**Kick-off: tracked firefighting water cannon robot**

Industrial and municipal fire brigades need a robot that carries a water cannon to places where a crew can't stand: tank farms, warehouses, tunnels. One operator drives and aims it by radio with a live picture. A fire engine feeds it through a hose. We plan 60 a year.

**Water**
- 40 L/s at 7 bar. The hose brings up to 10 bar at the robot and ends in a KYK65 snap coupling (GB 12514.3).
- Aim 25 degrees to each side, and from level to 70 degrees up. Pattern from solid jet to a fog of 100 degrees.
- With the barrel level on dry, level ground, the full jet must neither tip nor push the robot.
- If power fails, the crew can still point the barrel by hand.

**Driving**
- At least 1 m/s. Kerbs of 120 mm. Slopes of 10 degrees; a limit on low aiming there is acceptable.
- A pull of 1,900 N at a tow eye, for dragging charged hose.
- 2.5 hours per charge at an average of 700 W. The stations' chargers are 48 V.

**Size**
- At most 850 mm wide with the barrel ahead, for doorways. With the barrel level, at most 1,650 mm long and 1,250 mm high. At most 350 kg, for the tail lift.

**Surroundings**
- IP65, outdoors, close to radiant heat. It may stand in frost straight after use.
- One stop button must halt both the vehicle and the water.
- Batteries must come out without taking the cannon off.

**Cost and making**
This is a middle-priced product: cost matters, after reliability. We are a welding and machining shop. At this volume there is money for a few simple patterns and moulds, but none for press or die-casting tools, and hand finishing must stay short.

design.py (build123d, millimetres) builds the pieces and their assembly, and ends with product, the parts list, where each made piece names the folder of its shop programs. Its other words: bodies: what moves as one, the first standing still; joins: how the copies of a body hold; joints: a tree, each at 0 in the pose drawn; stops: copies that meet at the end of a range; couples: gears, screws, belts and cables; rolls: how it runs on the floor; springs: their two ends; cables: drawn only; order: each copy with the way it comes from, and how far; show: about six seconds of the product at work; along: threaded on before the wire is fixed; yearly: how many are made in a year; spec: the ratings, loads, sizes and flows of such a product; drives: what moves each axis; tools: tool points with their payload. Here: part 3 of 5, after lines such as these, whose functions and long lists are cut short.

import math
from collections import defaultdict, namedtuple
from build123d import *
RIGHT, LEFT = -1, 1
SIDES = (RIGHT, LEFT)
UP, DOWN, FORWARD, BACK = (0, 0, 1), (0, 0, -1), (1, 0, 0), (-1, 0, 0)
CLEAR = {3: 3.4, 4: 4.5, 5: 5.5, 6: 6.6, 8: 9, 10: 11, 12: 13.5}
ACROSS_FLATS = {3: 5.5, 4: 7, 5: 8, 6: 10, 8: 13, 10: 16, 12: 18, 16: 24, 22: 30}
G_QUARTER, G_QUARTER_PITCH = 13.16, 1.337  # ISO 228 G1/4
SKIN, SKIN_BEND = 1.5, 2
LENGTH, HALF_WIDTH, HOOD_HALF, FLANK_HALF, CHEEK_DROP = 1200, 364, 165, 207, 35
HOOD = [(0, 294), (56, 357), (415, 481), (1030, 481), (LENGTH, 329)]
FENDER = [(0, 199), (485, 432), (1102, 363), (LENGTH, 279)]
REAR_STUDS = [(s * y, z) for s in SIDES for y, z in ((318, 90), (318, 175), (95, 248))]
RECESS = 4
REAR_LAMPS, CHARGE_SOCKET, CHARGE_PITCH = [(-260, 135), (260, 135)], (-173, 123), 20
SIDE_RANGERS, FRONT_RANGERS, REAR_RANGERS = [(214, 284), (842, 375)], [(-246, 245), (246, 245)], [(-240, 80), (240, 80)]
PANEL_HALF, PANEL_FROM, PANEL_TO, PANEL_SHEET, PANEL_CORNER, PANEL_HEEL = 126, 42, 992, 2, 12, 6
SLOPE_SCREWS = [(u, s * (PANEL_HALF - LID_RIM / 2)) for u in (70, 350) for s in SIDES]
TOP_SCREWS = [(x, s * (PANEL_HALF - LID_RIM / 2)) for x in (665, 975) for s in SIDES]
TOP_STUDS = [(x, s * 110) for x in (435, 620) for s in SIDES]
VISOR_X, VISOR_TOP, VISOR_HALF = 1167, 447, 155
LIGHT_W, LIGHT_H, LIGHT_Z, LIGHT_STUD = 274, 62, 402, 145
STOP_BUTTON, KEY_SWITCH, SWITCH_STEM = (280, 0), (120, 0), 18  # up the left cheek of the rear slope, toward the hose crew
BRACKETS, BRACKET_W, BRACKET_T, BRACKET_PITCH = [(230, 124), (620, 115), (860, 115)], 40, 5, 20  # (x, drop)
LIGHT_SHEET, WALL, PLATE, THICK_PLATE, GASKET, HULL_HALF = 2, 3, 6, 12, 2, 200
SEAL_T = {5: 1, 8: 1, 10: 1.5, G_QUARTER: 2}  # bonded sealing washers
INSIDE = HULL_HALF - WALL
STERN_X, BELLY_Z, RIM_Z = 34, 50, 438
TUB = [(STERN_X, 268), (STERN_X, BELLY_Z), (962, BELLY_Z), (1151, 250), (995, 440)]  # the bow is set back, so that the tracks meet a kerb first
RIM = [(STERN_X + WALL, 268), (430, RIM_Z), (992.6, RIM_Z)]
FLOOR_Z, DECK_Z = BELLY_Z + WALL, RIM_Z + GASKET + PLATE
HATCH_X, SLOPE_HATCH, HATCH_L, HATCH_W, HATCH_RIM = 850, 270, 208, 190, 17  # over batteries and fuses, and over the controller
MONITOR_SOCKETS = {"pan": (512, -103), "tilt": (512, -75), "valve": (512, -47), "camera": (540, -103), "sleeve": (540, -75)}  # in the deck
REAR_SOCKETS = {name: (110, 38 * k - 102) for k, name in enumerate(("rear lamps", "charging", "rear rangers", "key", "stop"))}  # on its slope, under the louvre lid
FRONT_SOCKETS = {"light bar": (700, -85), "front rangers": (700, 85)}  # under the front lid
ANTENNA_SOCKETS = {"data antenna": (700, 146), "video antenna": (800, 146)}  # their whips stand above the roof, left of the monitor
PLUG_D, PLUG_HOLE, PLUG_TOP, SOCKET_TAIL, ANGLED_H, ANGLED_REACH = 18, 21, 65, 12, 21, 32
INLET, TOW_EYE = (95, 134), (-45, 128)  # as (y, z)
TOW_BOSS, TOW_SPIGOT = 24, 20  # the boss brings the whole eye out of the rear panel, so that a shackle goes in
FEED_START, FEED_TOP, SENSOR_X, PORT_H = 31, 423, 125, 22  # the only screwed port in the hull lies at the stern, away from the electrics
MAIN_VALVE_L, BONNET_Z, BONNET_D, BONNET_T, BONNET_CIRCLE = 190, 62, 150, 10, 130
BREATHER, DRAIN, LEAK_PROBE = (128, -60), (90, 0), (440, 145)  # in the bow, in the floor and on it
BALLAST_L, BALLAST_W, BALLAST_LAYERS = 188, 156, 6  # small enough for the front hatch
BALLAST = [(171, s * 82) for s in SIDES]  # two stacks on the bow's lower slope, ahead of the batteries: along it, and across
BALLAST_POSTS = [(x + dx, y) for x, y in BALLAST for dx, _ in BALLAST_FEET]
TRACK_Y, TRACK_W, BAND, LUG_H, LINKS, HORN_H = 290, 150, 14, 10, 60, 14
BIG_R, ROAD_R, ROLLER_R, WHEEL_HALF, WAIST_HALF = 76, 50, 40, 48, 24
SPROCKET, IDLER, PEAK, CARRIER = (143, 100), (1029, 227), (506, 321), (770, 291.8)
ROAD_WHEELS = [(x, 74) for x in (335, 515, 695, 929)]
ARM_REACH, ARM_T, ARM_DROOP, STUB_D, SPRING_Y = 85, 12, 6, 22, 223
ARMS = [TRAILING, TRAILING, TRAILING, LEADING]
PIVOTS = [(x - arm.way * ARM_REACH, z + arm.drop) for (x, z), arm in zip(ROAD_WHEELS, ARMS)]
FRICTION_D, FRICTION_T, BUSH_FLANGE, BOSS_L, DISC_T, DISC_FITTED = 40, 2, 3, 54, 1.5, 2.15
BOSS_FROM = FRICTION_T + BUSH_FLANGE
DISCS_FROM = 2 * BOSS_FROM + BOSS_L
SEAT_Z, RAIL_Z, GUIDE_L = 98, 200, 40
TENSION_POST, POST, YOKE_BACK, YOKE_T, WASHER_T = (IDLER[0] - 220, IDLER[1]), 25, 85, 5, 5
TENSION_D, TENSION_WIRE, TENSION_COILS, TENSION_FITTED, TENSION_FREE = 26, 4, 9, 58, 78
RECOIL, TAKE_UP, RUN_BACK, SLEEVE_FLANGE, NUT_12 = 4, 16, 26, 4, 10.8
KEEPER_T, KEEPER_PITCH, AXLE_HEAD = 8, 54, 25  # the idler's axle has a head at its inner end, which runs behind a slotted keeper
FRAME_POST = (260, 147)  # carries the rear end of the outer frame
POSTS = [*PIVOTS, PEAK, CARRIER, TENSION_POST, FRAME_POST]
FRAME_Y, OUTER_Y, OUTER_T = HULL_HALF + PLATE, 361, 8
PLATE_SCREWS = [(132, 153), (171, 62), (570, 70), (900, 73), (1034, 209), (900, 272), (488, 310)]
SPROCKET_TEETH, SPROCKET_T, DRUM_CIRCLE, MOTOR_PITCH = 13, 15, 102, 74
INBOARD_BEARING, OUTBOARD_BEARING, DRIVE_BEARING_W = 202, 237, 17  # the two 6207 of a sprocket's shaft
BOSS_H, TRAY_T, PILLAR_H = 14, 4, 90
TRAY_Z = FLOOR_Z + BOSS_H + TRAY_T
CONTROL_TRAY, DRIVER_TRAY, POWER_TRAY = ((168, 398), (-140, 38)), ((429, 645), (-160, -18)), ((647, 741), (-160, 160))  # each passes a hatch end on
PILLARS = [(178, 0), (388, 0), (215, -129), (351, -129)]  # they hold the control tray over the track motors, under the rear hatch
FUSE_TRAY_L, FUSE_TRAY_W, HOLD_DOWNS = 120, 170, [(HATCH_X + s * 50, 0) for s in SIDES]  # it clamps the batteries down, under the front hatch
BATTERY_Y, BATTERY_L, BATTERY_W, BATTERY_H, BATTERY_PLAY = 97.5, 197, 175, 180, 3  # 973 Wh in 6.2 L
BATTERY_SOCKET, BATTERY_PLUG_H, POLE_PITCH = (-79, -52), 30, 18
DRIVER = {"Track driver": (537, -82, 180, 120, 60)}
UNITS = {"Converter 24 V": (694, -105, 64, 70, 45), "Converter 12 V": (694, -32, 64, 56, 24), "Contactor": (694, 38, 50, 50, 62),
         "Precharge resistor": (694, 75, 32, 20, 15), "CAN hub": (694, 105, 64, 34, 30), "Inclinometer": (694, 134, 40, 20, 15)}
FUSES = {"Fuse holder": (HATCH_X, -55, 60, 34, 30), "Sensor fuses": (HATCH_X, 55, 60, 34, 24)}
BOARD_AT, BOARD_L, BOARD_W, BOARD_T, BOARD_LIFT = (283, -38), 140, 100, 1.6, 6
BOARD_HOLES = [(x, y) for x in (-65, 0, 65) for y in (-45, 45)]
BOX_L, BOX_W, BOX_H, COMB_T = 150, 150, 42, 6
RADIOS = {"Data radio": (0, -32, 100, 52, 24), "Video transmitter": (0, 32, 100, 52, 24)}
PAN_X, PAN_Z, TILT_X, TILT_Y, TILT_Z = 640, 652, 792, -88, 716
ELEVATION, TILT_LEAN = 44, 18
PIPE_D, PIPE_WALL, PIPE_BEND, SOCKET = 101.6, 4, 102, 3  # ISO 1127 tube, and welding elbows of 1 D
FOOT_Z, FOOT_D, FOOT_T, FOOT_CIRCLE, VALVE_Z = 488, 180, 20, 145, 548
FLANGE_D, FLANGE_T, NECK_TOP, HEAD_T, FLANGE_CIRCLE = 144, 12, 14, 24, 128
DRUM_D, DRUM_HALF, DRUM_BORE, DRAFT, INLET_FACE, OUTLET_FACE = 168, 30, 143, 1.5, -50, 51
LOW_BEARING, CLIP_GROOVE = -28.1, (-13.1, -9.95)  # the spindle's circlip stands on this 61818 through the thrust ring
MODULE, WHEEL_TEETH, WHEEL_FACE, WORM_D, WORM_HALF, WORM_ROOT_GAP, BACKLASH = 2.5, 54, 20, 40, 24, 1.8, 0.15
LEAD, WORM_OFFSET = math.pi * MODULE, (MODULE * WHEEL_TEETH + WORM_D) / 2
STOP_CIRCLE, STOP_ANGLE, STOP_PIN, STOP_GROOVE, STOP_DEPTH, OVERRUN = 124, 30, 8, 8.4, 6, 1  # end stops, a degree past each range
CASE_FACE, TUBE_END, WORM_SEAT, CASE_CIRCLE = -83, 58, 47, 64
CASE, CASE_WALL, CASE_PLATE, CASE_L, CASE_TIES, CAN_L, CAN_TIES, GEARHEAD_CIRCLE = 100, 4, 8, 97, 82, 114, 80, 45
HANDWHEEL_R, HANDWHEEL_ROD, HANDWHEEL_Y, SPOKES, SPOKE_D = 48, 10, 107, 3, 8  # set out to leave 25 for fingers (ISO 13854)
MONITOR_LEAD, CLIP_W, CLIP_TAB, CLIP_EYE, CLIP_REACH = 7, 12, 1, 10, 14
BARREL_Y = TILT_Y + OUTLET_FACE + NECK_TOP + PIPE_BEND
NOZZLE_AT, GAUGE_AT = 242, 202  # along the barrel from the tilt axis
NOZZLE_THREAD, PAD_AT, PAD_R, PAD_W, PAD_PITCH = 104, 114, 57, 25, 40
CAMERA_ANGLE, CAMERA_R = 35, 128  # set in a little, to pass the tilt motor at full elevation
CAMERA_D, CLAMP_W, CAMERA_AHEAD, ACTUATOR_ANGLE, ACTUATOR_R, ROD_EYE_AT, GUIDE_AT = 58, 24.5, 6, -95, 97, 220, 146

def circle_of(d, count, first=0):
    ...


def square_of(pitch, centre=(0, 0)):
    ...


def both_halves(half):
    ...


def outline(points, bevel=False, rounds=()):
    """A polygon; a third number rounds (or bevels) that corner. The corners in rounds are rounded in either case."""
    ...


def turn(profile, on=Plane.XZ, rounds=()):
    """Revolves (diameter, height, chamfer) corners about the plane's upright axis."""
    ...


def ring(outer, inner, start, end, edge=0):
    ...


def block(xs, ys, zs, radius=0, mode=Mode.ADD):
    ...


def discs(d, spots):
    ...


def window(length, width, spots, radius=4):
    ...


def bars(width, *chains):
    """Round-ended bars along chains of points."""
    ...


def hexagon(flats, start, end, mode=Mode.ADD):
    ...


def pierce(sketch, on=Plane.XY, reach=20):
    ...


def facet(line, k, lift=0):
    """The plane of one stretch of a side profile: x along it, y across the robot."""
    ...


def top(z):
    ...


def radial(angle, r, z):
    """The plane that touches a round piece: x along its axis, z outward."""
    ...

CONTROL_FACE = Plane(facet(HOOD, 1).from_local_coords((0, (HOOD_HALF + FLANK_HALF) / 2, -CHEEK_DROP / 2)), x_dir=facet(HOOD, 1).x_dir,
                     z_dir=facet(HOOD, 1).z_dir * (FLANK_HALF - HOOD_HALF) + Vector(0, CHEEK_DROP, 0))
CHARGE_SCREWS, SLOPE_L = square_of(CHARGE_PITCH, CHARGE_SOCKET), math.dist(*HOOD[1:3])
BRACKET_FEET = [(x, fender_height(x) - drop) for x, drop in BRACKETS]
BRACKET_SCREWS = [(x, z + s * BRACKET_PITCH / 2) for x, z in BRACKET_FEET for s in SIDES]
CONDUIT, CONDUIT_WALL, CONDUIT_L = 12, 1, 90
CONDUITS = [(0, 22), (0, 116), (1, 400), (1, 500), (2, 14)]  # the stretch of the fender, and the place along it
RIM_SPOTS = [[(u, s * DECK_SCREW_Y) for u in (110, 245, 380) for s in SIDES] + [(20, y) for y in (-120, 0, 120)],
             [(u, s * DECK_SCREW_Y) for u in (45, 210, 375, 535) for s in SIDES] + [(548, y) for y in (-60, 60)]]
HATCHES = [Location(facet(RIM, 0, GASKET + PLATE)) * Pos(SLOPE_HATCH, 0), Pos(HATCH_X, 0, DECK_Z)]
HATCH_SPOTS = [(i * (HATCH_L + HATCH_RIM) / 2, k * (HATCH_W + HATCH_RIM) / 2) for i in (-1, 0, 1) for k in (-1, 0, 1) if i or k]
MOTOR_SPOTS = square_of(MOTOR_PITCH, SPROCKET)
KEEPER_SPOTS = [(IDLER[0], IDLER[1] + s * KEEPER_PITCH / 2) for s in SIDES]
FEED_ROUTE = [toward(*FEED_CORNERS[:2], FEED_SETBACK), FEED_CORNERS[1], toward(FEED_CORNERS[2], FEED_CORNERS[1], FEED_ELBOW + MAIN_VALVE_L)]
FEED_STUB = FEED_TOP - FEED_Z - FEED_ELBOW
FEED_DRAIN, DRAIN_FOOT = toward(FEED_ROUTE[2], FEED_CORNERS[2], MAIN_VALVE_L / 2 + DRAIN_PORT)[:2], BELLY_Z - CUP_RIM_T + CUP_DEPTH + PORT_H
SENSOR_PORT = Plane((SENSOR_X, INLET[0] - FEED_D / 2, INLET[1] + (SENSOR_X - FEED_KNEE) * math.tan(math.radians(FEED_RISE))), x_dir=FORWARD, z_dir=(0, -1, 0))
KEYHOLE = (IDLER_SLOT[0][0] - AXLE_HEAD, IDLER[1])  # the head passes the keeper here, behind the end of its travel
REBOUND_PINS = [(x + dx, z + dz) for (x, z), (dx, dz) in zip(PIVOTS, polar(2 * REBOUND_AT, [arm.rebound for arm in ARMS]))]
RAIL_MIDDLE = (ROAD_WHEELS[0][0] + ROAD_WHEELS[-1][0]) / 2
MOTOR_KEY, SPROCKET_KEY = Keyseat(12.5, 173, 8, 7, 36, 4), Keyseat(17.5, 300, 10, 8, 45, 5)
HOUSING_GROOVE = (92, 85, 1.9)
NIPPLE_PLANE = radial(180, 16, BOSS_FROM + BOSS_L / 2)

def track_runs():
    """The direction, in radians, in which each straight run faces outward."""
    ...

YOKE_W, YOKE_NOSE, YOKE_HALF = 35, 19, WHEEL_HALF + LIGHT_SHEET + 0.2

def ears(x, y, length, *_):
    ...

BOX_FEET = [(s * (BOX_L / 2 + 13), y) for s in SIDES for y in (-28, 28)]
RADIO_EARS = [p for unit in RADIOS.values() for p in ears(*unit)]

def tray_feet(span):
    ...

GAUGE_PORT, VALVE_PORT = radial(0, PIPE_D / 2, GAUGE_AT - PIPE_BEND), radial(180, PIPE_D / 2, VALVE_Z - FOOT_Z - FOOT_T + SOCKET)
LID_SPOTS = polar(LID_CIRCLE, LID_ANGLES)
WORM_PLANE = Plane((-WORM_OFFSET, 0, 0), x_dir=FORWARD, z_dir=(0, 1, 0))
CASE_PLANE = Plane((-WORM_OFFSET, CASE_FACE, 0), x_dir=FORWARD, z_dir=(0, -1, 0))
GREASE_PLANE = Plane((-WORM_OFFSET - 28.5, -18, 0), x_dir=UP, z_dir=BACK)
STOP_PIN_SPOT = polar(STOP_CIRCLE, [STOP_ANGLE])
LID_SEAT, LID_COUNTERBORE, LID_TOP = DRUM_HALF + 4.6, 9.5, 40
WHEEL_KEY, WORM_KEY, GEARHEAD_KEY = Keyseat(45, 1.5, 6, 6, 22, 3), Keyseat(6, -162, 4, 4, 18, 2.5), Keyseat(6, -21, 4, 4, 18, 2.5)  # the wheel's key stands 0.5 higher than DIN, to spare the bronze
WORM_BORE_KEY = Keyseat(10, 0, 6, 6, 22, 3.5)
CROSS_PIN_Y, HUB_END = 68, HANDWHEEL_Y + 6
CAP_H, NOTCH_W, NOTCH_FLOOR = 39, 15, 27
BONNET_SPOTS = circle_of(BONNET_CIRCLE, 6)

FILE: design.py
def make_charging_socket():
    with BuildPart() as socket:
        extrude(window(28, 28, [(0, 0)], 3), 3)
        ring(16, 0, -14, 6, 0.5)
        pierce(discs(CLEAR[3], square_of(CHARGE_PITCH)))
    return socket.part


def make_stop_button():
    with BuildPart() as button:
        turn([(0, -SWITCH_STEM), (22, -SWITCH_STEM), (22, 0), (30, 0), (30, 8), (20, 8), (20, 16), (40, 16), (40, 27, 4), (0, 27)])
    return button.part


def make_key_switch():
    with BuildPart() as switch:
        turn([(0, -SWITCH_STEM), (22, -SWITCH_STEM), (22, 0), (30, 0), (30, 10, 2), (0, 10)])
        block((-10, 10), (-1.5, 1.5), (10, 26))
    return switch.part


def make_antenna():
    with BuildPart() as antenna:
        turn([*PLUG_NOSE, (PLUG_D, PLUG_TOP - 12, 1), (10, PLUG_TOP - 12), (8, 150, 2), (0, 150)])
    return antenna.part


def make_tow_eye():
    with BuildPart() as eye:
        turn([(0, -20), (12, -20), (12, 0), (30, 0), (30, 6), (16, 10), (0, 10)])
        with Locations((0, 0, 28)):
            Torus(21, 6, rotation=(90, 0, 0))
    return eye.part


def make_battery():
    """Its poles lie in a keyed, touch-proof socket, and its handle in a recess."""
    with BuildPart() as battery:
        extrude(window(BATTERY_L, BATTERY_W, [(0, 0)], 6), BATTERY_H)
        pierce(window(16.2, 36.2, [BATTERY_SOCKET], 2), top(BATTERY_H), 20)
        pierce(window(17.4, 36.2, [BATTERY_SOCKET], 2), top(BATTERY_H - 12), 1.1)
        pierce(window(110, 70, [(0, 30)], 10), top(BATTERY_H), 32)
        block((-55, 55), (20, 40), (BATTERY_H - 10, BATTERY_H))
    return battery.part


def make_battery_plug():
    with BuildPart() as plug:
        extrude(window(16, 36, [(0, 0)], 2), -20)
        extrude(top(-12) * window(17, 20, [(0, 0)], 2), 1, both=True)  # its latch
        extrude(window(22, 40, [(0, 0)], 3), BATTERY_PLUG_H)
    return plug.part


def boxed_unit(x, y, length, width, height):
    """A potted or cased unit with two ears and a terminal strip."""
    with BuildPart() as unit:
        extrude(window(length, width, [(0, 0)], 3), height)
        extrude(window(length + 24, 20, [(0, 0)], 3), 2)
        block((8 - length / 2, length / 2 - 8), (-7, 7), (height, height + 10))
        pierce(discs(CLEAR[4], ears(0, 0, length)))
    return unit.part


def make_buffer():
    with BuildPart() as buffer:
        turn([(0, -10), (5, -10), (5, 0), (15, 0), (15, 20), (0, 20)])
    return buffer.part


def make_breather():
    with BuildPart() as vent:
        turn([(0, -10), (12, -10), (12, 0), (18, 0), (18, 7, 1), (0, 7)])
    return vent.part


def make_grease_nipple():
    with BuildPart() as nipple:
        turn([(0, -5), (6, -5), (6, 0), (4.5, 3), (4.5, 6), (6.5, 7), (6.5, 10, 1.5), (0, 10)])
        hexagon(7, 0, 3)
    return nipple.part


PLUG_NOSE = [(0, 1), (12, 1, 0.5), (12, 4.1), (12.8, 5.4), (12.8, 5.9), (12, 5.9), (12, 10), (PLUG_D, 10)]  # with its latch


def make_bulkhead_socket():
    with BuildPart() as socket:
        turn([(0, -SOCKET_TAIL), (16, -SOCKET_TAIL), (16, 0), (22, 0), (22, 3), (PLUG_D, 3), (PLUG_D, 10), (12.1, 10, 0.5), (12.1, 6), (13, 6), (13, 4), (12.1, 4), (12.1, 1), (0, 1)])
    return socket.part


def make_straight_plug():
    with BuildPart() as plug:
        turn([*PLUG_NOSE, (PLUG_D, PLUG_TOP - 12, 1), (13, PLUG_TOP - 12), (9, PLUG_TOP), (0, PLUG_TOP)])
    return plug.part


def make_angled_plug():
    with BuildPart() as plug:
        turn([*PLUG_NOSE, (PLUG_D, ANGLED_H + 9, 1), (0, ANGLED_H + 9)])
        extrude(Plane.YZ * discs(13, [(0, ANGLED_H)]), ANGLED_REACH)
    return plug.part


# ---------------------------------------------------------------- standard parts
def make_gland():
    with BuildPart() as gland:
        turn([(0, -8), (16, -8), (16, 0), (15.2, 3.5), (15.2, 5.5), (21.2, 5.5), (21.2, 25, 3), (0, 25)])
        hexagon(19, 0, 3.5)
        Hole(4.5)
    return gland.part


def make_cable_clip():
    """Its screw draws the band shut; the lead runs along x, and the rubber lining is drawn as squeezed onto it"""
    eye = [(CLIP_REACH, CLIP_EYE / 2)]
    with BuildPart() as clip:
        extrude(Plane.YZ * discs(CLIP_EYE, eye), CLIP_W / 2, both=True)
        extrude(outline(both_halves([(CLIP_W / 2, -CLIP_W / 2, 5), (CLIP_W / 2, CLIP_REACH)])), CLIP_TAB)
        pierce(discs(MONITOR_LEAD, eye), Plane.YZ)
        pierce(discs(CLEAR[5], [(0, 0)]))
    return clip.part


def cap_screw(d, length):
    head = {3: 5.5, 4: 7, 5: 8.5, 6: 10, 8: 13}[d]
    with BuildPart() as screw:
        turn([(0, -length), (d, -length, 0.1 * d), (d, 0), (head, 0), (head, d, 0.1 * d), (0, d)])
        hexagon(0.8 * d, 0.45 * d, d, Mode.SUBTRACT)
    return screw.part


def hex_bolt(d, length):
    with BuildPart() as bolt:
        turn([(0, -length), (d, -length, 0.6), (d, 0), (0, 0)])
        hexagon(ACROSS_FLATS[d], 0, {8: 5.3, 10: 6.4, 12: 7.5}[d])
    return bolt.part

def make_button_screw():
    with BuildPart() as screw:
        with BuildSketch(Plane.XZ):
            with BuildLine():
                Polyline((3.2, 4.4), (0, 4.4), (0, -10), (4, -10), (4, 0), (8.9, 0), (8.9, 1.5), (7, 1.5))
                RadiusArc((7, 1.5), (3.2, 4.4), -8)
            make_face()
        revolve()
        hexagon(5, 1.8, 4.4, Mode.SUBTRACT)
    return screw.part


def countersunk_screw(d, length):
    with BuildPart() as screw:
        turn([(0, -length), (d, -length, 0.1 * d), (d, -0.62 * d), (2.24 * d, 0), (0, 0)])
        hexagon(0.65 * d, -0.375 * d, 0, Mode.SUBTRACT)
    return screw.part


def nut(d, height):
    with BuildPart() as piece:
        hexagon(ACROSS_FLATS[d], 0, height)
        Hole(d / 2)
    return piece.part


def make_pillar():
    with BuildPart() as pillar:
        hexagon(ACROSS_FLATS[6], 0, PILLAR_H)
        ring(6, 0, -10, 0)
        pierce(discs(6, [(0, 0)]), top(PILLAR_H), 14)
    return pillar.part


def clinch_nut(d, shank, body, height):
    with BuildPart() as piece:
        turn([(d, -0.9), (shank, -0.9), (shank, 0), (body, 0), (body, height), (d, height)])
    return piece.part


def plain_ring(outer, inner, start, end):
    """Bearing rings, lip seals, standoffs, and with no bore pins, studs and set screws."""
    with BuildPart() as piece:
        ring(outer, inner, start, end)
    return piece.part


def circlip(outer, inner, thickness):
    with BuildPart() as clip:
        ring(outer, inner, 0, thickness)
        block((-outer, 0), (-2, 2), (0, thickness), mode=Mode.SUBTRACT)
    return clip.part


def make_disc_spring():
    """DIN 2093 B 40, pressed from its free height of 2.65."""
    with BuildPart() as spring:
        turn([(20.4, 0), (FRICTION_D, DISC_FITTED - DISC_T), (FRICTION_D, DISC_FITTED), (20.4, DISC_T)])
    return spring.part


def o_ring(bore, cord):
    with BuildPart() as seal:
        Torus((bore + cord) / 2, cord / 2)
    return seal.part


def parallel_key(key):
    half = (key.length - key.width) / 2
    with BuildPart() as piece:
        extrude(bars(key.width, [(-half, 0), (half, 0)]), key.height)
    return piece.part


# ---------------------------------------------------------------- where each copy sits, in the order of assembly
PLACES, BODIES, JOINS, JOINTS, COUPLES, STOPS, SPRINGS, DRIVES, ORDER = defaultdict(list), defaultdict(list, hull=[]), [], [], [], [], [], [], []


def frame(origin, z_dir=UP, x_dir=None):
    return Location(Plane(origin, x_dir=x_dir or (UP if abs(Vector(z_dir).X) > 0.99 else FORWARD), z_dir=z_dir))


def heading(place, way=UP):
    on = Plane(place)
    return [round(v, 6) for v in on.x_dir * way[0] + on.y_dir * way[1] + on.z_dir * way[2]]


def point(place, *local):
    return [round(v, 3) for v in (place * Pos(*local)).position]


def at_spots(place, spots, z=0, flip=False):
    return [place * Pos(x, y, z) * Rot(180 * flip, 0, 0) for x, y in spots]


def copy_of(name, place, body):
    PLACES[name].append(place)
    BODIES[body].append(f"{name}-{len(PLACES[name])}")
    return BODIES[body][-1]


def fit(steps, name, places, way=UP, travel=40, body="hull", more=None, **joined):
    """Adds copies to a list of steps. They come from way, in their own frame; each further word is a join and its partners."""
    places = places if isinstance(places, list) else [places]
    names = [copy_of(name, place, body) for place in places]
    steps.append({"put": names, **(more or ({"from": heading(places[0], way), "travel": travel} if steps else {}))})
    JOINS.extend([copy, other, how] for how, others in joined.items() for other in others for copy in names)
    return list(names)


def fit_group(steps, name, inner, *moves):
    steps.extend([{"group": name, "steps": inner}, {"put": ["@" + name], "path": [list(move) for move in moves]}])


def fit_unit(steps, fixed, moving, place, bodies, **how):
    """The fixed and the moving part of a bought unit go in together."""
    first = fit(steps, fixed, place, body=bodies[0], **how)
    steps[-1]["put"].append(copy_of(moving, place, bodies[1]))
    return first[0], steps[-1]["put"][-1]


def fit_bearing(steps, size, place, bodies, housing, way=UP, travel=30):
    """The housing is warmed to 80 C to take the outer ring. Gives the inner ring."""
    return fit_unit(steps, f"Bearing {size} outer", f"Bearing {size} inner", place, bodies, way=way, travel=travel, press=housing)[1]


def fit_key(steps, name, key, shaft, body, seat):
    fit(steps, name, shaft * Location(radial(0, key.r - key.depth, key.z)), travel=10, body=body, press=seat)


def hinge(name, on, moves, at, axis, **more):
    JOINTS.append({"name": name, "type": "hinge", "on": on, "moves": moves, "at": list(at), "axis": list(axis), **more})


def axle_frame(side, centre, width=0):
    """z points outward along an axle of that side."""
    return frame((centre[0], side * width, centre[1]), (0, side, 0))


def side_frame(side, width, thickness):
    """For a flat piece drawn in (x, z), whose inner face lies at that width."""
    return frame((0, side * width + thickness * (side == LEFT), 0), (0, -1, 0))


def end_frame(x):
    return Location(Plane.YZ.offset(x))


HERE, FLIP = Location(), Rot(180, 0, 0)
RISER = Pos(PAN_X, 0, FOOT_Z + FOOT_T - SOCKET)
SENSOR_BOSS, VALVE_BOSS = Location(SENSOR_PORT), RISER * Location(VALVE_PORT)
FEED_WAY = (Vector(FEED_ROUTE[2]) - Vector(FEED_ROUTE[1])).normalized()
MAIN_VALVE = frame(FEED_ROUTE[2], UP, FEED_WAY) * Pos(MAIN_VALVE_L / 2, 0, 0)
DRAIN_CUP = Pos(*FEED_DRAIN, DRAIN_FOOT) * FLIP
CONTROLLER, PROBE = Pos(*BOARD_AT, TRAY_Z + PILLAR_H), Pos(*LEAK_PROBE, FLOOR_Z + BOSS_H)
BATTERIES = {side: Pos(HATCH_X, side * BATTERY_Y, FLOOR_Z) * Rot(0, 0, 90 - 90 * side) for side in SIDES}  # both sockets lie inboard, under the hatch
BATTERY_PLUGS = {side: place * Pos(*BATTERY_SOCKET, BATTERY_H) for side, place in BATTERIES.items()}
ON_PORT = Pos(0, 0, PORT_H + SEAL_T[G_QUARTER])
SLOPE, ROOF = Location(facet(HOOD, 1, SKIN)), Pos(0, 0, HOOD[2][1] + SKIN)
HAND = {RIGHT: "right", LEFT: "left"}
SOCKETS = {**{name: Pos(*at, DECK_Z) for name, at in (MONITOR_SOCKETS | ANTENNA_SOCKETS).items()},  # z points out of the hull, and x along the lead of an angled plug
           **{name: Location(facet(RIM, 0, GASKET + PLATE)) * Pos(*at) * Rot(0, 0, 180) for name, at in REAR_SOCKETS.items()},
           **{name: Pos(*at, DECK_Z) * Rot(0, 0, math.copysign(45, at[1])) for name, at in FRONT_SOCKETS.items()}}
CONDUIT_Y = HALF_WIDTH - CONDUIT / 2
BOW = Location(facet(TUB, 2, WALL))


def weld_hull(steps):
    tub = fit(steps, "Hull tub", HERE)
    fit(steps, "Floor boss", at_spots(HERE, [*PILLARS, *tray_feet(DRIVER_TRAY), *tray_feet(POWER_TRAY), *HOLD_DOWNS, LEAK_PROBE], FLOOR_Z), weld=tub)
    fit(steps, "Battery kerb", Pos(HATCH_X, 0, FLOOR_Z), weld=tub)
    fit(steps, "Ballast post", at_spots(BOW, BALLAST_POSTS), weld=tub)
    backing = fit(steps, "Tow plate", at_spots(end_frame(STERN_X + WALL), [TOW_EYE]), weld=tub)
    fit(steps, "Tow boss", frame((STERN_X, *TOW_EYE), BACK), weld=tub + backing)
    feed = []
    pipe = fit(feed, "Feed pipe", HERE)
    knee = fit(feed, "Inlet elbow", frame((FEED_START, *INLET), FORWARD, UP), DOWN, weld=pipe)
    valve = fit(feed, "Main valve body", MAIN_VALVE, FORWARD, weld=pipe)
    elbow = fit(feed, "Feed elbow", frame(Vector(FEED_ROUTE[2]) + FEED_WAY * MAIN_VALVE_L, FEED_WAY, UP), weld=valve)
    stub = fit(feed, "Feed stub", Pos(PAN_X, 0, FEED_TOP - FEED_STUB), weld=elbow)
    spigot = fit(feed, "Feed spigot", Pos(PAN_X, 0, FEED_TOP - SOCKET), weld=stub)
    fit(feed, "Feed flange", Pos(PAN_X, 0, RIM_Z - THICK_PLATE), travel=80, weld=spigot)
    fit(feed, "Pipe boss", SENSOR_BOSS, weld=pipe)
    drain = fit(feed, "Drain pipe", Pos(*FEED_DRAIN, DRAIN_FOOT), DOWN, weld=valve)
    fit_group(steps, "feed pipe", feed, (15, 0, 0), (0, 0, 300))
    JOINS.append([*knee, *tub, "weld"])
    fit(steps, "Inlet socket", frame((STERN_X, *INLET), BACK), weld=tub + knee)
    fit(steps, "Drain cup", DRAIN_CUP, travel=50, weld=tub + drain)
    walls = []
    for side in SIDES:
        walls += fit(steps, "Hull side", side_frame(side, INSIDE, WALL), (0, 0, -side), weld=tub)
        doubler = fit(steps, "Track frame", side_frame(side, HULL_HALF, PLATE), (0, 0, -side), weld=walls[-1:])
        rail = fit(steps, "Spring rail", Pos(RAIL_MIDDLE, side * SPRING_Y, RAIL_Z), (0, side, 0), weld=doubler)
        fit(steps, "Rebound pin", [axle_frame(side, p, HULL_HALF) for p in REBOUND_PINS], weld=doubler)
        fit(steps, "Spring guide", at_spots(HERE, [(x, side * SPRING_Y) for x, _ in ROAD_WHEELS], RAIL_Z, flip=True), weld=rail)
    fit(steps, "Deck rim", HERE, travel=120, weld=walls + tub)


def mount_wheel(steps, name, place, body, carrier, side, move):
    """A twin wheel with its two bearings; it turns with the track."""
    inner = []
    wheel = treads = fit(inner, name, place, body=body)
    if name == "Road wheel":
        treads = [fit(inner, "Tyre", place * half * Pos(0, 0, WAIST_HALF), body=body, glue=wheel)[0] for half in (HERE, FLIP)]
    for half in (HERE, FLIP):
        fit_bearing(inner, 6204, place * half * Pos(0, 0, WHEEL_HALF - 14), (body, carrier), wheel)
    fit_group(steps, body, inner, heading(place, move))
    hinge(body, carrier, body, place.position, (0, 1, 0))
    number = SIDES.index(side) + 1
    COUPLES.append({"follows": body, "drive": f"{HAND[side]} drive", "between": [treads[0], f"Sprocket drum-{2 * number - 1}"], "belt": f"Track-{number}"})


def bolt_post(steps, side, centre):
    for name, width in (("Sealing washer M10", INSIDE), ("Bolt M10x25 with thread lock", INSIDE - SEAL_T[10])):
        fit(steps, name, axle_frame(side, centre, width) * FLIP, more=through_top(0, (143 - width) * side, 0))


def mount_swing_arm(steps, side, k):
    body, kind, arm, pinned = f"{HAND[side]} arm {k + 1}", ARMS[k], [], []
    pivot, wheel = axle_frame(side, PIVOTS[k], FRAME_Y) * Rot(0, 0, 90 - 90 * kind.way), axle_frame(side, ROAD_WHEELS[k], TRACK_Y)
    seat_at = Pos(ROAD_WHEELS[k][0], side * SPRING_Y, SEAT_Z)
    plate = fit(arm, kind.name, side_frame(side, SPRING_Y - ARM_T / 2, ARM_T) * Pos(*PIVOTS[k]), body=body)
    boss = fit(arm, "Pivot boss", pivot, travel=60, body=body, weld=plate)
    axle = fit(arm, "Wheel axle", wheel, body=body, weld=plate)
    seat = fit(arm, "Spring seat", seat_at, body=body, weld=plate)
    fit(arm, "Pivot bush", pivot * Pos(0, 0, BOSS_FROM + BOSS_L), body=body, press=boss)
    fit(arm, "Pivot bush", pivot * Pos(0, 0, BOSS_FROM) * FLIP, body=body, press=boss)
    fit(arm, "Grease nipple", pivot * Location(NIPPLE_PLANE), body=body)
    mount_wheel(arm, "Road wheel", wheel, f"{HAND[side]} road wheel {k + 1}", body, side, (0, 0, 110))
    fit(arm, "Wheel circlip", wheel * Pos(0, 0, WHEEL_HALF + 0.25), body=body, snap=axle)
    fit(arm, "Friction washer", pivot, DOWN)  # stuck on with grease
    buffer = fit(steps, "Buffer", seat_at * Pos(0, 0, RAIL_Z - SEAT_Z - GUIDE_L) * FLIP, travel=15)
    spring = fit(steps, "Suspension spring", seat_at, more={"path": [[0, 0, -65], [0, side * 60, 0]]})
    fit_group(steps, body, arm, (0, 0, -15), (0, side * 160, 0))
    fit(pinned, "Pivot pin", pivot)
    fit(pinned, "Disc spring", pivot * Pos(0, 0, DISCS_FROM + 2 * DISC_FITTED) * FLIP, travel=80)
    fit(pinned, "Disc spring", pivot * Pos(0, 0, DISCS_FROM), DOWN, 80)
    fit(pinned, "Friction washer", pivot * Pos(0, 0, DISCS_FROM - FRICTION_T), DOWN, 80)
    fit_group(steps, f"{body} pin", pinned, (0, side * 80, 0))
    bolt_post(steps, side, PIVOTS[k])
    hinge(body, "hull", body, pivot.position, (0, -kind.way, 0), range=[-ARM_DROOP, kind.swing])  # 0 is the ride height
    STOPS.append({"joint": body, "at": kind.swing, "between": seat + buffer})
    STOPS.append({"joint": body, "at": -ARM_DROOP, "between": [*plate, f"Rebound pin-{len(PLACES['Pivot pin'])}"]})
    SPRINGS.append({"copy": spring[0], "from": ["hull", point(seat_at, 0, 0, RAIL_Z - SEAT_Z)], "to": [body, point(seat_at, 0, 0, 0)]})


def mount_track_motor(steps, side):
    """Both go down on the right of the feed pipe; the left one goes first, and across."""
    along, across = (-15, 29) if side == RIGHT else (58, -199)
    fit(steps, "Sealing washer M8", [axle_frame(side, p, INSIDE) * FLIP for p in MOTOR_SPOTS], more=through_top(0, -40 * side, 0))
    return fit_unit(steps, "Track motor", "Track motor output", axle_frame(side, SPROCKET, INSIDE - SEAL_T[8]), ("hull", f"{HAND[side]} sprocket"),
                    more={"path": [[along, 0, 20], [0, across, 0], [0, 0, 420]]})


def mount_drive(steps, side, motor):
    """No press force passes the balls: as the shaft goes in, a tube through the empty seal bore backs the outboard bearing's inner ring."""
    body = f"{HAND[side]} sprocket"
    axis, unit, rotor, wheel = axle_frame(side, SPROCKET), [], [], []
    housing = fit(unit, "Bearing housing", axis)
    outboard = fit_bearing(unit, 6207, axis * Pos(0, 0, OUTBOARD_BEARING), ("hull", body), housing, DOWN, 70)
    fit(unit, "Bearing spacer", axis, DOWN, 55)
    shaft = fit(rotor, "Drive shaft", axis, body=body)
    inboard = fit_bearing(rotor, 6207, axis * Pos(0, 0, INBOARD_BEARING), ("hull", body), [], DOWN, 75)
    JOINS.extend([inner_ring, *shaft, "press"] for inner_ring in (outboard, inboard))
    fit_group(unit, f"{HAND[side]} drive shaft", rotor, (0, -side * 145, 0))
    fit(unit, "Housing circlip", axis * Pos(0, 0, 199.25), DOWN, 55, snap=housing)
    fit(unit, "Drive seal", axis * Pos(0, 0, 258.5), travel=75, press=housing)
    fit(unit, "Seal sleeve", axis, travel=80, body=body)
    fit(unit, "O-ring 34.5x2", axis * Pos(0, 0, 270.6), travel=65, body=body)
    fit(unit, "Housing O-ring", axis * Pos(0, 0, FRAME_Y + HOUSING_GROOVE[2] / 2), DOWN, 60)
    fit_key(unit, "Motor key", MOTOR_KEY, axis, body, shaft)
    fit_key(unit, "Sprocket key", SPROCKET_KEY, axis, body, shaft)
    fit_group(steps, f"{HAND[side]} bearing unit", unit, (0, side * 70, 0))
    fit(steps, "Screw M8x30 with thread lock", at_spots(axis, square_of(MOTOR_PITCH), FRAME_Y + 10))
    teeth = axis * Pos(0, 0, TRACK_Y) * Rot(0, 0, -side * math.degrees(track_runs()[-1]))
    hub = fit(wheel, "Sprocket hub", axis, body=body)
    fit(wheel, "Sprocket", teeth * Pos(0, 0, -SPROCKET_T / 2), travel=55, body=body, weld=hub)
    for drum in (teeth, teeth * FLIP * Rot(0, 0, 45)):
        fit(wheel, "Sprocket drum", drum, body=body)
        fit(wheel, "Screw M6x30 with thread lock", at_spots(drum, circle_of(DRUM_CIRCLE, 4), WAIST_HALF + 4), body=body)
    fit_group(steps, body, wheel, (0, side * 100, 0))
    fit(steps, "End washer", axis * Pos(0, 0, 330), body=body)
    fit(steps, "Bolt M12x25 with thread lock", axis * Pos(0, 0, 335), body=body)
    hinge(f"{HAND[side]} drive", "hull", body, teeth.position, (0, 1, 0))
    DRIVES.append({"joint": f"{HAND[side]} drive", "by": list(motor), "rated": 90, "peak": 160, "speed": 700, "brake": True})  # the driver's current limit sets the peak


def mount_idler(steps, side):
    """The yoke's bolt slides in the post, and the axle's ends in the slots of keeper and outer frame; two nuts set the spring."""
    body, centre, unit = f"{HAND[side]} tensioner", axle_frame(side, IDLER, TRACK_Y), []
    rod, seat = [centre * Pos(x, 0, 0) * Rot(0, 90, 0) for x in (-YOKE_BACK, TENSION_POST[0] + POST / 2 - IDLER[0])]
    yoke = fit(unit, "Idler yoke", centre, body=body)
    fit(unit, "Yoke bridge", rod * Pos(0, 0, -YOKE_T - THICK_PLATE), DOWN, body=body, weld=yoke)
    fit(unit, "Idler spacer", [centre * half * Pos(0, 0, YOKE_HALF - LIGHT_SHEET) for half in (HERE, FLIP)], FORWARD, body=body, weld=yoke)
    fit(unit, "Tension bolt", rod, travel=180, body=body)
    for k in (1, 0):
        fit(unit, "Tension nut", seat * Pos(0, 0, TENSION_FITTED + SLEEVE_FLANGE + k * NUT_12), DOWN, 130, body=body)
    sleeve = fit(unit, "Stop sleeve", seat, DOWN, 110, body=body)
    spring = fit(unit, "Tension spring", seat, DOWN, 110)
    post = fit(unit, "Tension post", axle_frame(side, TENSION_POST, FRAME_Y), BACK, 55)
    mount_wheel(unit, "Idler", centre, f"{HAND[side]} idler", body, side, (110, 0, 0))
    axle = fit(unit, "Idler axle", axle_frame(side, IDLER, FRAME_Y), DOWN, 155, body=body)
    fit(unit, "Wheel circlip", centre * Pos(0, 0, YOKE_HALF + YOKE_T + 0.25), body=body, snap=axle)
    fit(unit, "Idler keeper", side_frame(side, FRAME_Y, KEEPER_T), more={"path": [[IDLER[0] - KEYHOLE[0], 0, 0], [0, -side * 30, 0]]})
    fit_group(steps, body, unit, (0, side * 180, 0))
    bolt_post(steps, side, TENSION_POST)
    for name, width in (("Sealing washer M8", INSIDE), ("Bolt M8x20 with thread lock", INSIDE - SEAL_T[8])):
        fit(steps, name, [axle_frame(side, p, width) * FLIP for p in KEEPER_SPOTS], more={"path": [[0, -side * 50, 0], [-130, 0, 0], [0, 0, 420]]})
    JOINTS.append({"name": body, "type": "slide", "on": "hull", "moves": body, "at": list(centre.position), "axis": list(FORWARD), "range": [-RECOIL, TAKE_UP]})
    STOPS.append({"joint": body, "at": -RECOIL, "between": sleeve + post})
    STOPS.append({"joint": body, "at": TAKE_UP, "between": [*axle, f"{HAND[side].title()} outer frame-1"]})
    SPRINGS.append({"copy": spring[0], "from": ["hull", point(seat, 0, 0, 0)], "to": [body, point(seat, 0, 0, TENSION_FITTED)]})


def mount_running_gear(steps, side):
    for k in range(len(ROAD_WHEELS)):
        mount_swing_arm(steps, side, k)
    fit(steps, "Frame post", axle_frame(side, FRAME_POST, FRAME_Y))
    bolt_post(steps, side, FRAME_POST)
    for k, centre in enumerate((PEAK, CARRIER)):
        axle, roller = fit(steps, "Roller axle", axle_frame(side, centre, FRAME_Y)), axle_frame(side, centre, TRACK_Y)
        bolt_post(steps, side, centre)
        mount_wheel(steps, "Top roller", roller, f"{HAND[side]} top roller {k + 1}", "hull", side, (0, 0, 130))
        fit(steps, "Wheel circlip", roller * Pos(0, 0, WHEEL_HALF + 0.25), snap=axle)
    mount_idler(steps, side)


def mount_track(steps, side):
    """With the nuts run up to the yoke, the idler goes back 26 and frees 43 of track: it is hooked over the sprocket, then walked onto the idler."""
    fit(steps, "Track", side_frame(side, TRACK_Y, 0), more={"in_place": "wound"})
    fit(steps, f"{HAND[side].title()} outer frame", side_frame(side, OUTER_Y, OUTER_T), (0, 0, -side))
    fit(steps, "Countersunk screw with thread lock", [axle_frame(side, p, OUTER_Y + OUTER_T) for p in POSTS])


def through_top(*move):
    """The way out for a piece inside the hull: that move, then up through the open deck."""
    return {"path": [list(move), [0, 0, 420]]}


def mount_in_wall(steps, name, nut, places, *way_out):
    fit(steps, name, places, travel=12)
    fit(steps, nut, [place * Pos(0, 0, -WALL) * FLIP for place in places], more=through_top(*way_out))


def mount_in_port(steps, name, boss, body="hull"):
    fit(steps, "Sealing washer quarter inch", boss * Pos(0, 0, PORT_H), body=body)
    fit(steps, name, boss * ON_PORT, travel=14, body=body)


def plug_in(steps, name, socket, **how):
    fit(steps, name, SOCKETS[socket], snap=[f"Bulkhead socket-{PLACES['Bulkhead socket'].index(SOCKETS[socket]) + 1}"], **how)


def mount_units(steps, base, units):
    for name, unit in units.items():
        fit(steps, name, base * Pos(*unit[:2]), travel=90)
        fit(steps, "Screw M4x6 with thread lock", at_spots(base, ears(*unit), 2))


def mount_wet_side(steps):
    """Water that gets into the hull is reported by the probe, and runs out through the drain."""
    mount_in_wall(steps, "Breather", "Locknut M12", at_spots(Location(facet(TUB, 3)), [BREATHER], flip=True), -130, 0, -107)
    mount_in_wall(steps, "Floor drain", "Locknut M22", at_spots(HERE, [DRAIN], BELLY_Z, flip=True), 0, 0, 100)
    fit(steps, "Leak probe", PROBE, travel=420)
    fit(steps, "Screw M6x12 with thread lock", PROBE * Pos(0, 0, TRAY_T), travel=420)
    mount_in_port(steps, "Pressure transmitter", SENSOR_BOSS)
    mount_in_port(steps, "Drain valve", DRAIN_CUP)
    fit(steps, "Main valve head", MAIN_VALVE, travel=120)
    fit(steps, "Bolt M8x20 with thread lock", at_spots(MAIN_VALVE, BONNET_SPOTS, BONNET_Z + BONNET_T), travel=120)


def mount_ballast(steps):
    """Off the posts, back from the bow and up through the open deck"""
    way_out = {"path": [heading(BOW, (0, 0, 74)), [-140, 0, 0], [0, 0, 420]]}
    stack = BALLAST_LAYERS * THICK_PLATE
    for k in range(BALLAST_LAYERS):
        fit(steps, "Ballast plate", at_spots(BOW, BALLAST, k * THICK_PLATE), more=way_out)
    fit(steps, "End washer", at_spots(BOW, BALLAST_POSTS, stack), more=way_out)
    fit(steps, "Bolt M12x25 with thread lock", at_spots(BOW, BALLAST_POSTS, stack + WASHER_T), more=way_out)


def mount_controller(steps):
    control, hood = [], []
    tray = fit(control, "Control tray", Pos(0, 0, FLOOR_Z + BOSS_H + PILLAR_H))
    fit(control, "Board standoff", at_spots(CONTROLLER, BOARD_HOLES, -TRAY_T), DOWN, press=tray)
    fit(control, "Controller board", CONTROLLER * Pos(0, 0, BOARD_LIFT))
    fit(control, "Screw M3x8 with thread lock", at_spots(CONTROLLER, BOARD_HOLES, BOARD_LIFT + BOARD_T))
    cover = fit(hood, "Controller cover", CONTROLLER)
    fit(hood, "Clinch nut M4", at_spots(CONTROLLER, RADIO_EARS, BOX_H, flip=True), press=cover)
    for side in SIDES:
        fit(hood, f"{HAND[side].title()} cable comb", CONTROLLER * side_frame(side, BOX_W / 2 - COMB_T, COMB_T), (0, 0, -side), glue=cover)
    fit_group(control, "controller cover", hood, (0, 0, 60))
    fit(control, "Screw M4x6 with thread lock", at_spots(CONTROLLER, BOX_FEET, LIGHT_SHEET))
    mount_units(control, CONTROLLER * Pos(0, 0, BOX_H + LIGHT_SHEET), RADIOS)
    fit_group(steps, "control tray", control, (0, 0, 6), (-20, -26, 0), (0, 0, 420))
    fit(steps, "Screw M6x12 with thread lock", at_spots(HERE, PILLARS, TRAY_Z + PILLAR_H), travel=320)


def mount_electrics(steps):
    on_tray = Pos(0, 0, TRAY_Z)
    for name, units, span in (("Driver tray", DRIVER, DRIVER_TRAY), ("Power tray", UNITS, POWER_TRAY)):
        group, way_out = [], [[HATCH_X - sum(span[0]) / 2, 0, 0], [0, 0, 420]]
        fit(group, name, Pos(0, 0, TRAY_Z - TRAY_T))
        mount_units(group, on_tray, units)
        fit_group(steps, name.lower(), group, (0, 0, 6), *way_out)
        fit(steps, "Screw M6x12 with thread lock", at_spots(on_tray, tray_feet(span)), more={"path": [[0, 0, 120], *way_out]})
    fit(steps, "Pillar with thread lock", at_spots(HERE, PILLARS + HOLD_DOWNS, FLOOR_Z + BOSS_H), travel=420)
    mount_controller(steps)


def close_deck(steps):
    flange = Pos(PAN_X, 0, RIM_Z)
    fit(steps, "Flange gasket", flange, travel=80)
    fit(steps, "Spacer ring M12", at_spots(flange, circle_of(FOOT_CIRCLE, 6)))
    fit(steps, "Deck gasket", HERE, travel=80)
    for k in (0, 1):
        fit(steps, "Spacer ring M8", at_spots(Location(facet(RIM, k)), RIM_SPOTS[k]))
    fit(steps, "Deck", HERE, travel=80)
    for k in (0, 1):
        fit(steps, "Screw M8x16 with thread lock", at_spots(Location(facet(RIM, k)), RIM_SPOTS[k], GASKET + PLATE))
    for names in (MONITOR_SOCKETS | FRONT_SOCKETS | ANTENNA_SOCKETS, REAR_SOCKETS):
        fit(steps, "Bulkhead socket", [SOCKETS[name] for name in names])
    for place in HATCHES:
        fit(steps, "Hatch gasket", place)
        fit(steps, "Spacer ring M5", at_spots(place, HATCH_SPOTS))


def mount_batteries(steps):
    """Down through the front hatch; in service the monitor is panned fully to the right to let them pass."""
    lift, fuses, on_top = BATTERY_H + 5, [], Pos(0, 0, FLOOR_Z + BATTERY_H)
    packs = [fit(steps, "Battery", BATTERIES[side], more={"path": [[0, 0, lift], [0, -side * BATTERY_Y, 0], [0, 0, 300]]}) for side in SIDES]
    fit(fuses, "Fuse tray", on_top)
    mount_units(fuses, on_top * Pos(0, 0, PLATE), FUSES)
    fit_group(steps, "fuse tray", fuses, (0, 0, 300))
    fit(steps, "Screw M6x90 with thread lock", at_spots(on_top, HOLD_DOWNS, PLATE), travel=450)
    for side, pack in zip(SIDES, packs):
        fit(steps, "Battery plug", BATTERY_PLUGS[side], travel=300, snap=pack)


def close_hatches(steps):
    """Hatches and lids go on last, as in service: the front ones from ahead, under the monitor."""
    level, ahead = ROOF.position.Z + 1, [600, 0, 0]
    fit(steps, "Hatch", HATCHES[0] * Pos(0, 0, GASKET), travel=120)
    fit(steps, "Hatch", HATCHES[1] * Pos(0, 0, GASKET), more={"path": [[0, 0, level - DECK_Z], ahead]})
    for place in HATCHES:
        fit(steps, "Screw M5x10 with thread lock", at_spots(place, HATCH_SPOTS, GASKET + LIGHT_SHEET), travel=100)
    fit(steps, "Louvre lid", SLOPE)
    fit(steps, "Front lid", ROOF, FORWARD, 650)
    for face, spots in ((SLOPE, SLOPE_SCREWS), (ROOF, TOP_SCREWS)):
        fit(steps, "Lid screw with thread lock", at_spots(face, spots, PANEL_SHEET))


def mount_rangers(steps, places, grip):
    fit(steps, "Ranger bezel", places)
    fit(steps, "Ranger", [place * Pos(0, 0, 4) for place in places])
    fit(steps, "Locknut M12", [place * Pos(0, 0, -grip) * FLIP for place in places], travel=18)


def mount_cover(steps):
    shell = []
    hood = fit(shell, "Hood", HERE)
    for face, spots in ((SLOPE, SLOPE_SCREWS), (ROOF, TOP_SCREWS)):
        fit(shell, "Clinch nut M3", at_spots(face, spots, -SKIN, flip=True), press=hood)
    rear = fit(shell, "Rear face", end_frame(-SKIN), DOWN, weld=hood)
    front = fit(shell, "Front face", end_frame(LENGTH), weld=hood)
    for side in SIDES:  # open and half-open corner seams, TIG welded and left so under the paint; ground only where a bead is sharp
        bevel = fit(shell, f"{HAND[side].title()} cheek", HERE, (0, side, 0), weld=hood + rear + front)
        flank = fit(shell, "Flank", side_frame(side, FLANK_HALF, SKIN), (0, 0, -side), weld=bevel)
        wing = fit(shell, f"{HAND[side].title()} fender", HERE, (0, side, 0), 210, weld=flank + bevel + rear + front)
        for name, feet in (("Rear bracket", BRACKET_FEET[:1]), ("Cover bracket", BRACKET_FEET[1:])):
            fit(shell, name, at_spots(side_frame(side, FRAME_Y, BRACKET_T), feet), (0, -1, 0), weld=wing)
        skirt = fit(shell, "Skirt", side_frame(side, HALF_WIDTH, SKIN), (0, 0, -side), weld=wing + rear + front)
        runs = [Location(facet(FENDER, k)) * Pos(u, side * CONDUIT_Y, -CONDUIT / 2) * Rot(0, 90, 0) for k, u in CONDUITS]
        fit(shell, "Conduit", [Pos(CONDUIT / 2, side * CONDUIT_Y, 92), *runs], (0, -side, 0), 15, weld=skirt)
    lamp_hood = []
    visor = fit(lamp_hood, "Visor", HERE)
    bezel = fit(lamp_hood, "Light frame", end_frame(VISOR_X), weld=visor)
    light_studs = [(s * LIGHT_STUD, LIGHT_Z) for s in SIDES]
    fit(lamp_hood, "Clinch stud", at_spots(end_frame(VISOR_X), light_studs, SKIN, flip=True), DOWN, press=bezel)
    fit_group(shell, "lamp hood", lamp_hood, (40, 0, 40))
    JOINS.append([*visor, *hood, "weld"])
    fit(shell, "Light bar", end_frame(VISOR_X) * Pos(0, LIGHT_Z), more={"path": [[-15, 0, 0], [-90, 0, -30]]})
    fit(shell, "Nut M4 with thread lock", at_spots(end_frame(VISOR_X), light_studs, -3, flip=True), travel=12)
    fit(shell, "Clinch stud", at_spots(end_frame(-SKIN), REAR_STUDS), DOWN, press=rear)
    fit(shell, "Window frame", end_frame(0), travel=12)
    fit(shell, "Rear panel", end_frame(RECESS), travel=12)
    fit(shell, "Nut M4 with thread lock", at_spots(end_frame(RECESS + SKIN), REAR_STUDS), travel=12)
    fit(shell, "Rear lamp", at_spots(end_frame(RECESS), REAR_LAMPS, flip=True))
    fit(shell, "Locknut M16", at_spots(end_frame(RECESS + SKIN), REAR_LAMPS))
    fit(shell, "Charging socket", at_spots(end_frame(RECESS), [CHARGE_SOCKET], flip=True))
    fit(shell, "Screw M3x8 with thread lock", at_spots(end_frame(RECESS), CHARGE_SCREWS, -3, flip=True))
    fit(shell, "Nut M3 with thread lock", at_spots(end_frame(RECESS + SKIN), CHARGE_SCREWS), travel=12)
    mount_rangers(shell, at_spots(end_frame(-SKIN), REAR_RANGERS, flip=True), 2 * SKIN + RECESS)
    mount_rangers(shell, at_spots(end_frame(LENGTH + SKIN), FRONT_RANGERS), SKIN)
    for side in SIDES:
        mount_rangers(shell, [axle_frame(side, p, HALF_WIDTH + SKIN) for p in SIDE_RANGERS], SKIN)
    controls = Location(CONTROL_FACE)
    for name, spot in (("Stop button", STOP_BUTTON), ("Key switch", KEY_SWITCH)):
        fit(shell, name, at_spots(controls, [spot], SKIN))
        fit(shell, "Locknut M22", at_spots(controls, [spot], flip=True), travel=26)
    studded = []
    panel = fit(studded, "Top panel", ROOF)
    fit(studded, "Clinch stud", at_spots(ROOF, TOP_STUDS, PANEL_SHEET, flip=True), DOWN, press=panel)
    fit_group(shell, "top panel", studded, (0, 0, 30))
    fit(shell, "Nut M4 with thread lock", at_spots(ROOF, TOP_STUDS, -SKIN, flip=True))
    fit_group(steps, "cover", shell, (-28, 0, 0), (0, 0, 460))
    for name in MONITOR_SOCKETS:
        plug_in(steps, "Straight plug", name)
    for name in REAR_SOCKETS:
        plug_in(steps, "Angled plug", name, more={"path": [heading(SOCKETS[name], (0, 0, 12)), heading(SOCKETS[name], (-45, 0, 0)), [0, 0, 120]]})
    for name in FRONT_SOCKETS:
        plug_in(steps, "Angled plug", name)
    for name in ANTENNA_SOCKETS:
        plug_in(steps, "Antenna", name)
    fit(steps, "Tow eye", frame((STERN_X - TOW_BOSS, *TOW_EYE), BACK))
    for side in SIDES:
        fit(steps, "Spacer ring M5", [axle_frame(side, p, FRAME_Y + BRACKET_T) for p in BRACKET_SCREWS], travel=170)
        fit(steps, "Screw M5x12 with thread lock", [axle_frame(side, p, FRAME_Y + BRACKET_T + GASKET) for p in BRACKET_SCREWS], travel=170)
        fit(steps, "Side plate", side_frame(side, OUTER_Y + OUTER_T, 2), (0, 0, -side))
        fit(steps, "Button screw with thread lock", [axle_frame(side, p, OUTER_Y + OUTER_T + 2) for p in PLATE_SCREWS])
    inlet = frame((STERN_X, *INLET), BACK)
    fit(steps, "Coupling gasket", inlet * Pos(0, 0, 25))
    fit(steps, "Hose coupling", inlet * Pos(0, 0, 25.8))

def mount_worm_drive(steps, name, drive, fixed, housing):
    """The worm, its motor and its handwheel; the faces of lids and gear case take flange sealant. Gives the worm, its shaft and the two parts of the motor."""
    body, shaft, case = f"{name} worm", drive * Location(WORM_PLANE), drive * Location(CASE_PLANE)
    plate = case * Pos(0, 0, CASE_PLATE + CASE_L)
    can = plate * Pos(0, 0, 16 + GASKET) * Rot(0, 0, GLAND_ANGLE[name])
    cap, rotor, power, hand = plate * Pos(0, 0, 16 + 2 * GASKET + CAN_L), [], [], []
    arbor = fit(rotor, "Worm shaft", shaft, body=body)
    fit_key(rotor, "Wheel key", WORM_BORE_KEY, shaft, body, arbor)
    worm = fit(rotor, "Worm", shaft, travel=140, body=body)
    steps += [{"group": body, "steps": rotor}, {"put": ["@" + body], "from": heading(shaft, DOWN), "travel": 200, "lead": LEAD, "at": point(shaft, 0, 0, 0)}]
    JOINS.append([fit_bearing(steps, 6204, shaft * Pos(0, 0, -80), (fixed, body), housing, DOWN, 110), *arbor, "press"])
    fit(steps, "Worm seal", shaft * Pos(0, 0, TUBE_END - 7), body=fixed, press=housing)
    fit(steps, "Grease nipple", drive * Location(GREASE_PLANE), body=fixed)
    fit(steps, "Case base", case, travel=100, body=fixed)
    fit(steps, "Screw M5x20 with thread lock", at_spots(case, circle_of(CASE_CIRCLE, 4, 45), 11), body=fixed)
    fit_key(steps, "Coupling key", WORM_KEY, shaft, body, arbor)
    fit(steps, "Shaft coupling", shaft, DOWN, body=body)
    fit(steps, "Set screw M5x6 with thread lock", shaft * Location(radial(180, WORM_KEY.r + 5.985, WORM_KEY.z)), body=body)
    fit(steps, "Gear case", case * Pos(0, 0, 8), travel=110, body=fixed)
    fit(power, "Motor plate", plate, body=fixed)
    motor = fit_unit(power, "Monitor motor", "Monitor motor shaft", plate * Pos(0, 0, 20), (fixed, body))
    fit(power, "Screw M5x16 with thread lock", at_spots(plate, circle_of(GEARHEAD_CIRCLE, 4, 45), 12, flip=True), body=fixed)
    fit_key(power, "Coupling key", GEARHEAD_KEY, plate * Pos(0, 0, 20), body, motor[1:])
    fit_group(steps, f"{name} motor", power, heading(case, (0, 0, 40)))
    fit(steps, "Sealing washer M5", at_spots(plate, square_of(CASE_TIES), CASE_PLATE), body=fixed)
    fit(steps, "Screw M5x120 with thread lock", at_spots(plate, square_of(CASE_TIES), CASE_PLATE + SEAL_T[5]), travel=115, body=fixed)
    for x, y in square_of(CASE_TIES):
        way_out = [heading(case, (0, 0, -6.5)), heading(case, (0, y, 0))]
        fit(steps, "Nut M5 with thread lock", case * Pos(x, y) * FLIP * Rot(0, 0, 30), body=fixed, more={"path": way_out})
    fit(steps, "Can gasket", plate * Pos(0, 0, 16), travel=155, body=fixed)
    fit(steps, "Motor can", can, travel=155, body=fixed)
    fit(steps, "Gland", can * Location(radial(0, CASE / 2, 22)), travel=10, body=fixed)  # set in thread sealant, as the wall is round
    fit(steps, "Can gasket", cap * Pos(0, 0, -GASKET), body=fixed)
    lid = fit(steps, "Motor cap", cap, body=fixed)
    fit(steps, "Tie rod", at_spots(cap, circle_of(CAN_TIES, 2), NOTCH_FLOOR + 7), travel=175, body=fixed)
    fit(steps, "Sealing washer M5", at_spots(cap, circle_of(CAN_TIES, 2), NOTCH_FLOOR), body=fixed)
    fit(steps, "Nut M5 with thread lock", at_spots(cap, circle_of(CAN_TIES, 2), NOTCH_FLOOR + SEAL_T[5]), body=fixed)
    fit(steps, "Cap plug", cap, body=fixed, press=lid)
    hub = fit(hand, "Handwheel hub", shaft, body=body)
    spokes = [fit(hand, "Handwheel spoke", shaft * Location(radial(30 + 360 * k / SPOKES, 13, HANDWHEEL_Y)), body=body, weld=hub)[0] for k in range(SPOKES)]
    half = fit(hand, "Half rim", shaft * Pos(0, 0, HANDWHEEL_Y), body=body, weld=spokes[:2])
    fit(hand, "Half rim", shaft * Pos(0, 0, HANDWHEEL_Y) * Rot(0, 0, 180), body=body, weld=spokes[2:] + half)
    fit_group(steps, f"{name} handwheel", hand, heading(shaft, (0, 0, 60)))
    fit(steps, "Cross pin", shaft * Location(radial(0, -13, CROSS_PIN_Y)), DOWN, 40, body=body, press=hub)
    hinge(body, fixed, body, shaft.position, heading(shaft))
    return worm, arbor, motor


def mount_swivel(steps, name, axis, drive, fixed, moving, swing, span):
    """One swivel with its drive; water flows along the axis. swing: the way, along the axis, about which the joint counts."""
    unit, rotor, upper, lower = [], [], [], []
    clocked = axis * Rot(0, 0, 180 * (name == "tilt"))
    housing = fit(unit, "Worm housing", drive, body=fixed)
    far_ring = fit_bearing(unit, 6204, drive * Location(WORM_PLANE) * Pos(0, 0, WORM_SEAT - 14), (fixed, f"{name} worm"), housing, DOWN, 135)
    spindle = fit(rotor, "Spindle", clocked, body=moving)
    pin = fit(rotor, "Stop pin", at_spots(clocked, STOP_PIN_SPOT, OUTLET_FACE - 16), body=moving, press=spindle)
    fit(rotor, "O-ring 90x3", axis * Pos(0, 0, 34), DOWN, 90, body=moving, snap=spindle)
    for group, lid, way in ((upper, "Outlet lid", 1), (lower, "Inlet lid", -1)):
        seat = fit(group, lid, axis, body=fixed)
        JOINS.append([fit_bearing(group, 61818, axis * Pos(0, 0, 13 if way > 0 else LOW_BEARING), (fixed, moving), seat, (0, 0, -way)), *spindle, "press"])
    fit_group(rotor, f"{name} outlet lid", upper, heading(axis, (0, 0, -95)))
    fit_key(rotor, "Wheel key", WHEEL_KEY, clocked, moving, spindle)
    wheel = fit(rotor, "Worm wheel", clocked, DOWN, 70, body=moving)
    fit(rotor, "Spindle circlip", axis * Pos(0, 0, CLIP_GROOVE[0] + 0.05), DOWN, 45, body=moving, snap=spindle)
    fit(rotor, "Thrust ring", axis * Pos(0, 0, CLIP_GROOVE[0] - LIGHT_SHEET), DOWN, 45, body=moving)
    for z in (-35.5, -43):
        fit(rotor, "O-ring 82x3", axis * Pos(0, 0, z), DOWN, body=moving, snap=spindle)
    for group, label, way in ((rotor, "spindle", 1), (lower, "inlet lid", -1)):
        fit_group(unit, f"{name} {label}", group, heading(axis, (0, 0, 95 * way)))
        fit(unit, "Screw M5x16 with thread lock", at_spots(axis, LID_SPOTS, way * LID_SEAT, flip=way < 0), body=fixed)
    worm, arbor, motor = mount_worm_drive(unit, name, drive, fixed, housing)
    JOINS.append([far_ring, *arbor, "press"])
    inlet = axis * Pos(0, 0, INLET_FACE) * FLIP
    fit(steps, "O-ring 97x3", inlet * Pos(0, 0, 1.15), DOWN, body=fixed)
    fit_group(steps, f"{name} swivel", unit, *SWIVEL_WAY_IN[name])
    bolt, grip = ("Bolt M8x35 with thread lock", HEAD_T) if name == "pan" else ("Bolt M8x25 with thread lock", FLANGE_T)
    bolt_flange(steps, bolt, inlet * Rot(0, 0, 30), grip, fixed)
    hinge(name, fixed, moving, axis.position, heading(axis, swing), range=span)
    STOPS.extend({"joint": name, "at": end + way * OVERRUN, "between": [*pin, f"Outlet lid-{len(PLACES['Outlet lid'])}"]} for end, way in zip(span, SIDES))
    COUPLES.append({"follows": f"{name} worm", "drive": name, "ratio": WHEEL_TEETH, "between": worm + wheel})
    # 0.255 N m x 51 x 0.75 x 54 x 0.35. To speed up on a 10 degree slope against a level jet at 7 bar, pan needs 171 N m, tilt 107.
    DRIVES.append({"joint": name, "by": list(motor), "rated": 180, "peak": 250, "speed": 6.5, "brake": True})


def bolt_flange(steps, bolt, flange, grip, body):
    length = int(bolt.split("x")[1].split()[0])
    for k in range(6):
        at = flange * Rot(0, 0, 60 * k) * Pos(FLANGE_CIRCLE / 2, 0, grip)
        fit(steps, bolt, at * Rot(0, 0, 30), body=body, more={"path": [heading(at, (0, 0, length + 0.5)), heading(at, (45, 0, 0) if k else (0, 45, 0))]})


def bolt_on_outlet(steps, name, weldment, axis, body):
    outlet = axis * Pos(0, 0, OUTLET_FACE)
    fit(steps, "O-ring 97x3", outlet * Pos(0, 0, 1.15), travel=10, body=body)
    fit_group(steps, name, weldment, heading(axis, (0, 0, 8)), (60, 0, 60))
    bolt_flange(steps, "Bolt M8x20 with thread lock", outlet, FLANGE_T, body)


GLAND_ANGLE = {"pan": -90, "tilt": 10}
SWIVEL_WAY_IN = {"pan": [(0, 0, 60)], "tilt": [(0, 5.5, 0), (150, 0, 40)]}
AIM = Vector(math.cos(math.radians(ELEVATION)), 0, math.sin(math.radians(ELEVATION)))
PAN = Pos(PAN_X, 0, PAN_Z)
TILT = frame((TILT_X, TILT_Y, TILT_Z), (0, 1, 0), (-math.cos(math.radians(TILT_LEAN)), 0, -math.sin(math.radians(TILT_LEAN))))
NOZZLE = frame((TILT_X, BARREL_Y, TILT_Z), AIM, (-AIM.Z, 0, AIM.X)) * Pos(0, 0, NOZZLE_AT)
CLAMP, ACTUATOR = NOZZLE * Rot(0, 0, CAMERA_ANGLE) * Pos(0, 0, PAD_AT), NOZZLE * Rot(0, 0, ACTUATOR_ANGLE)
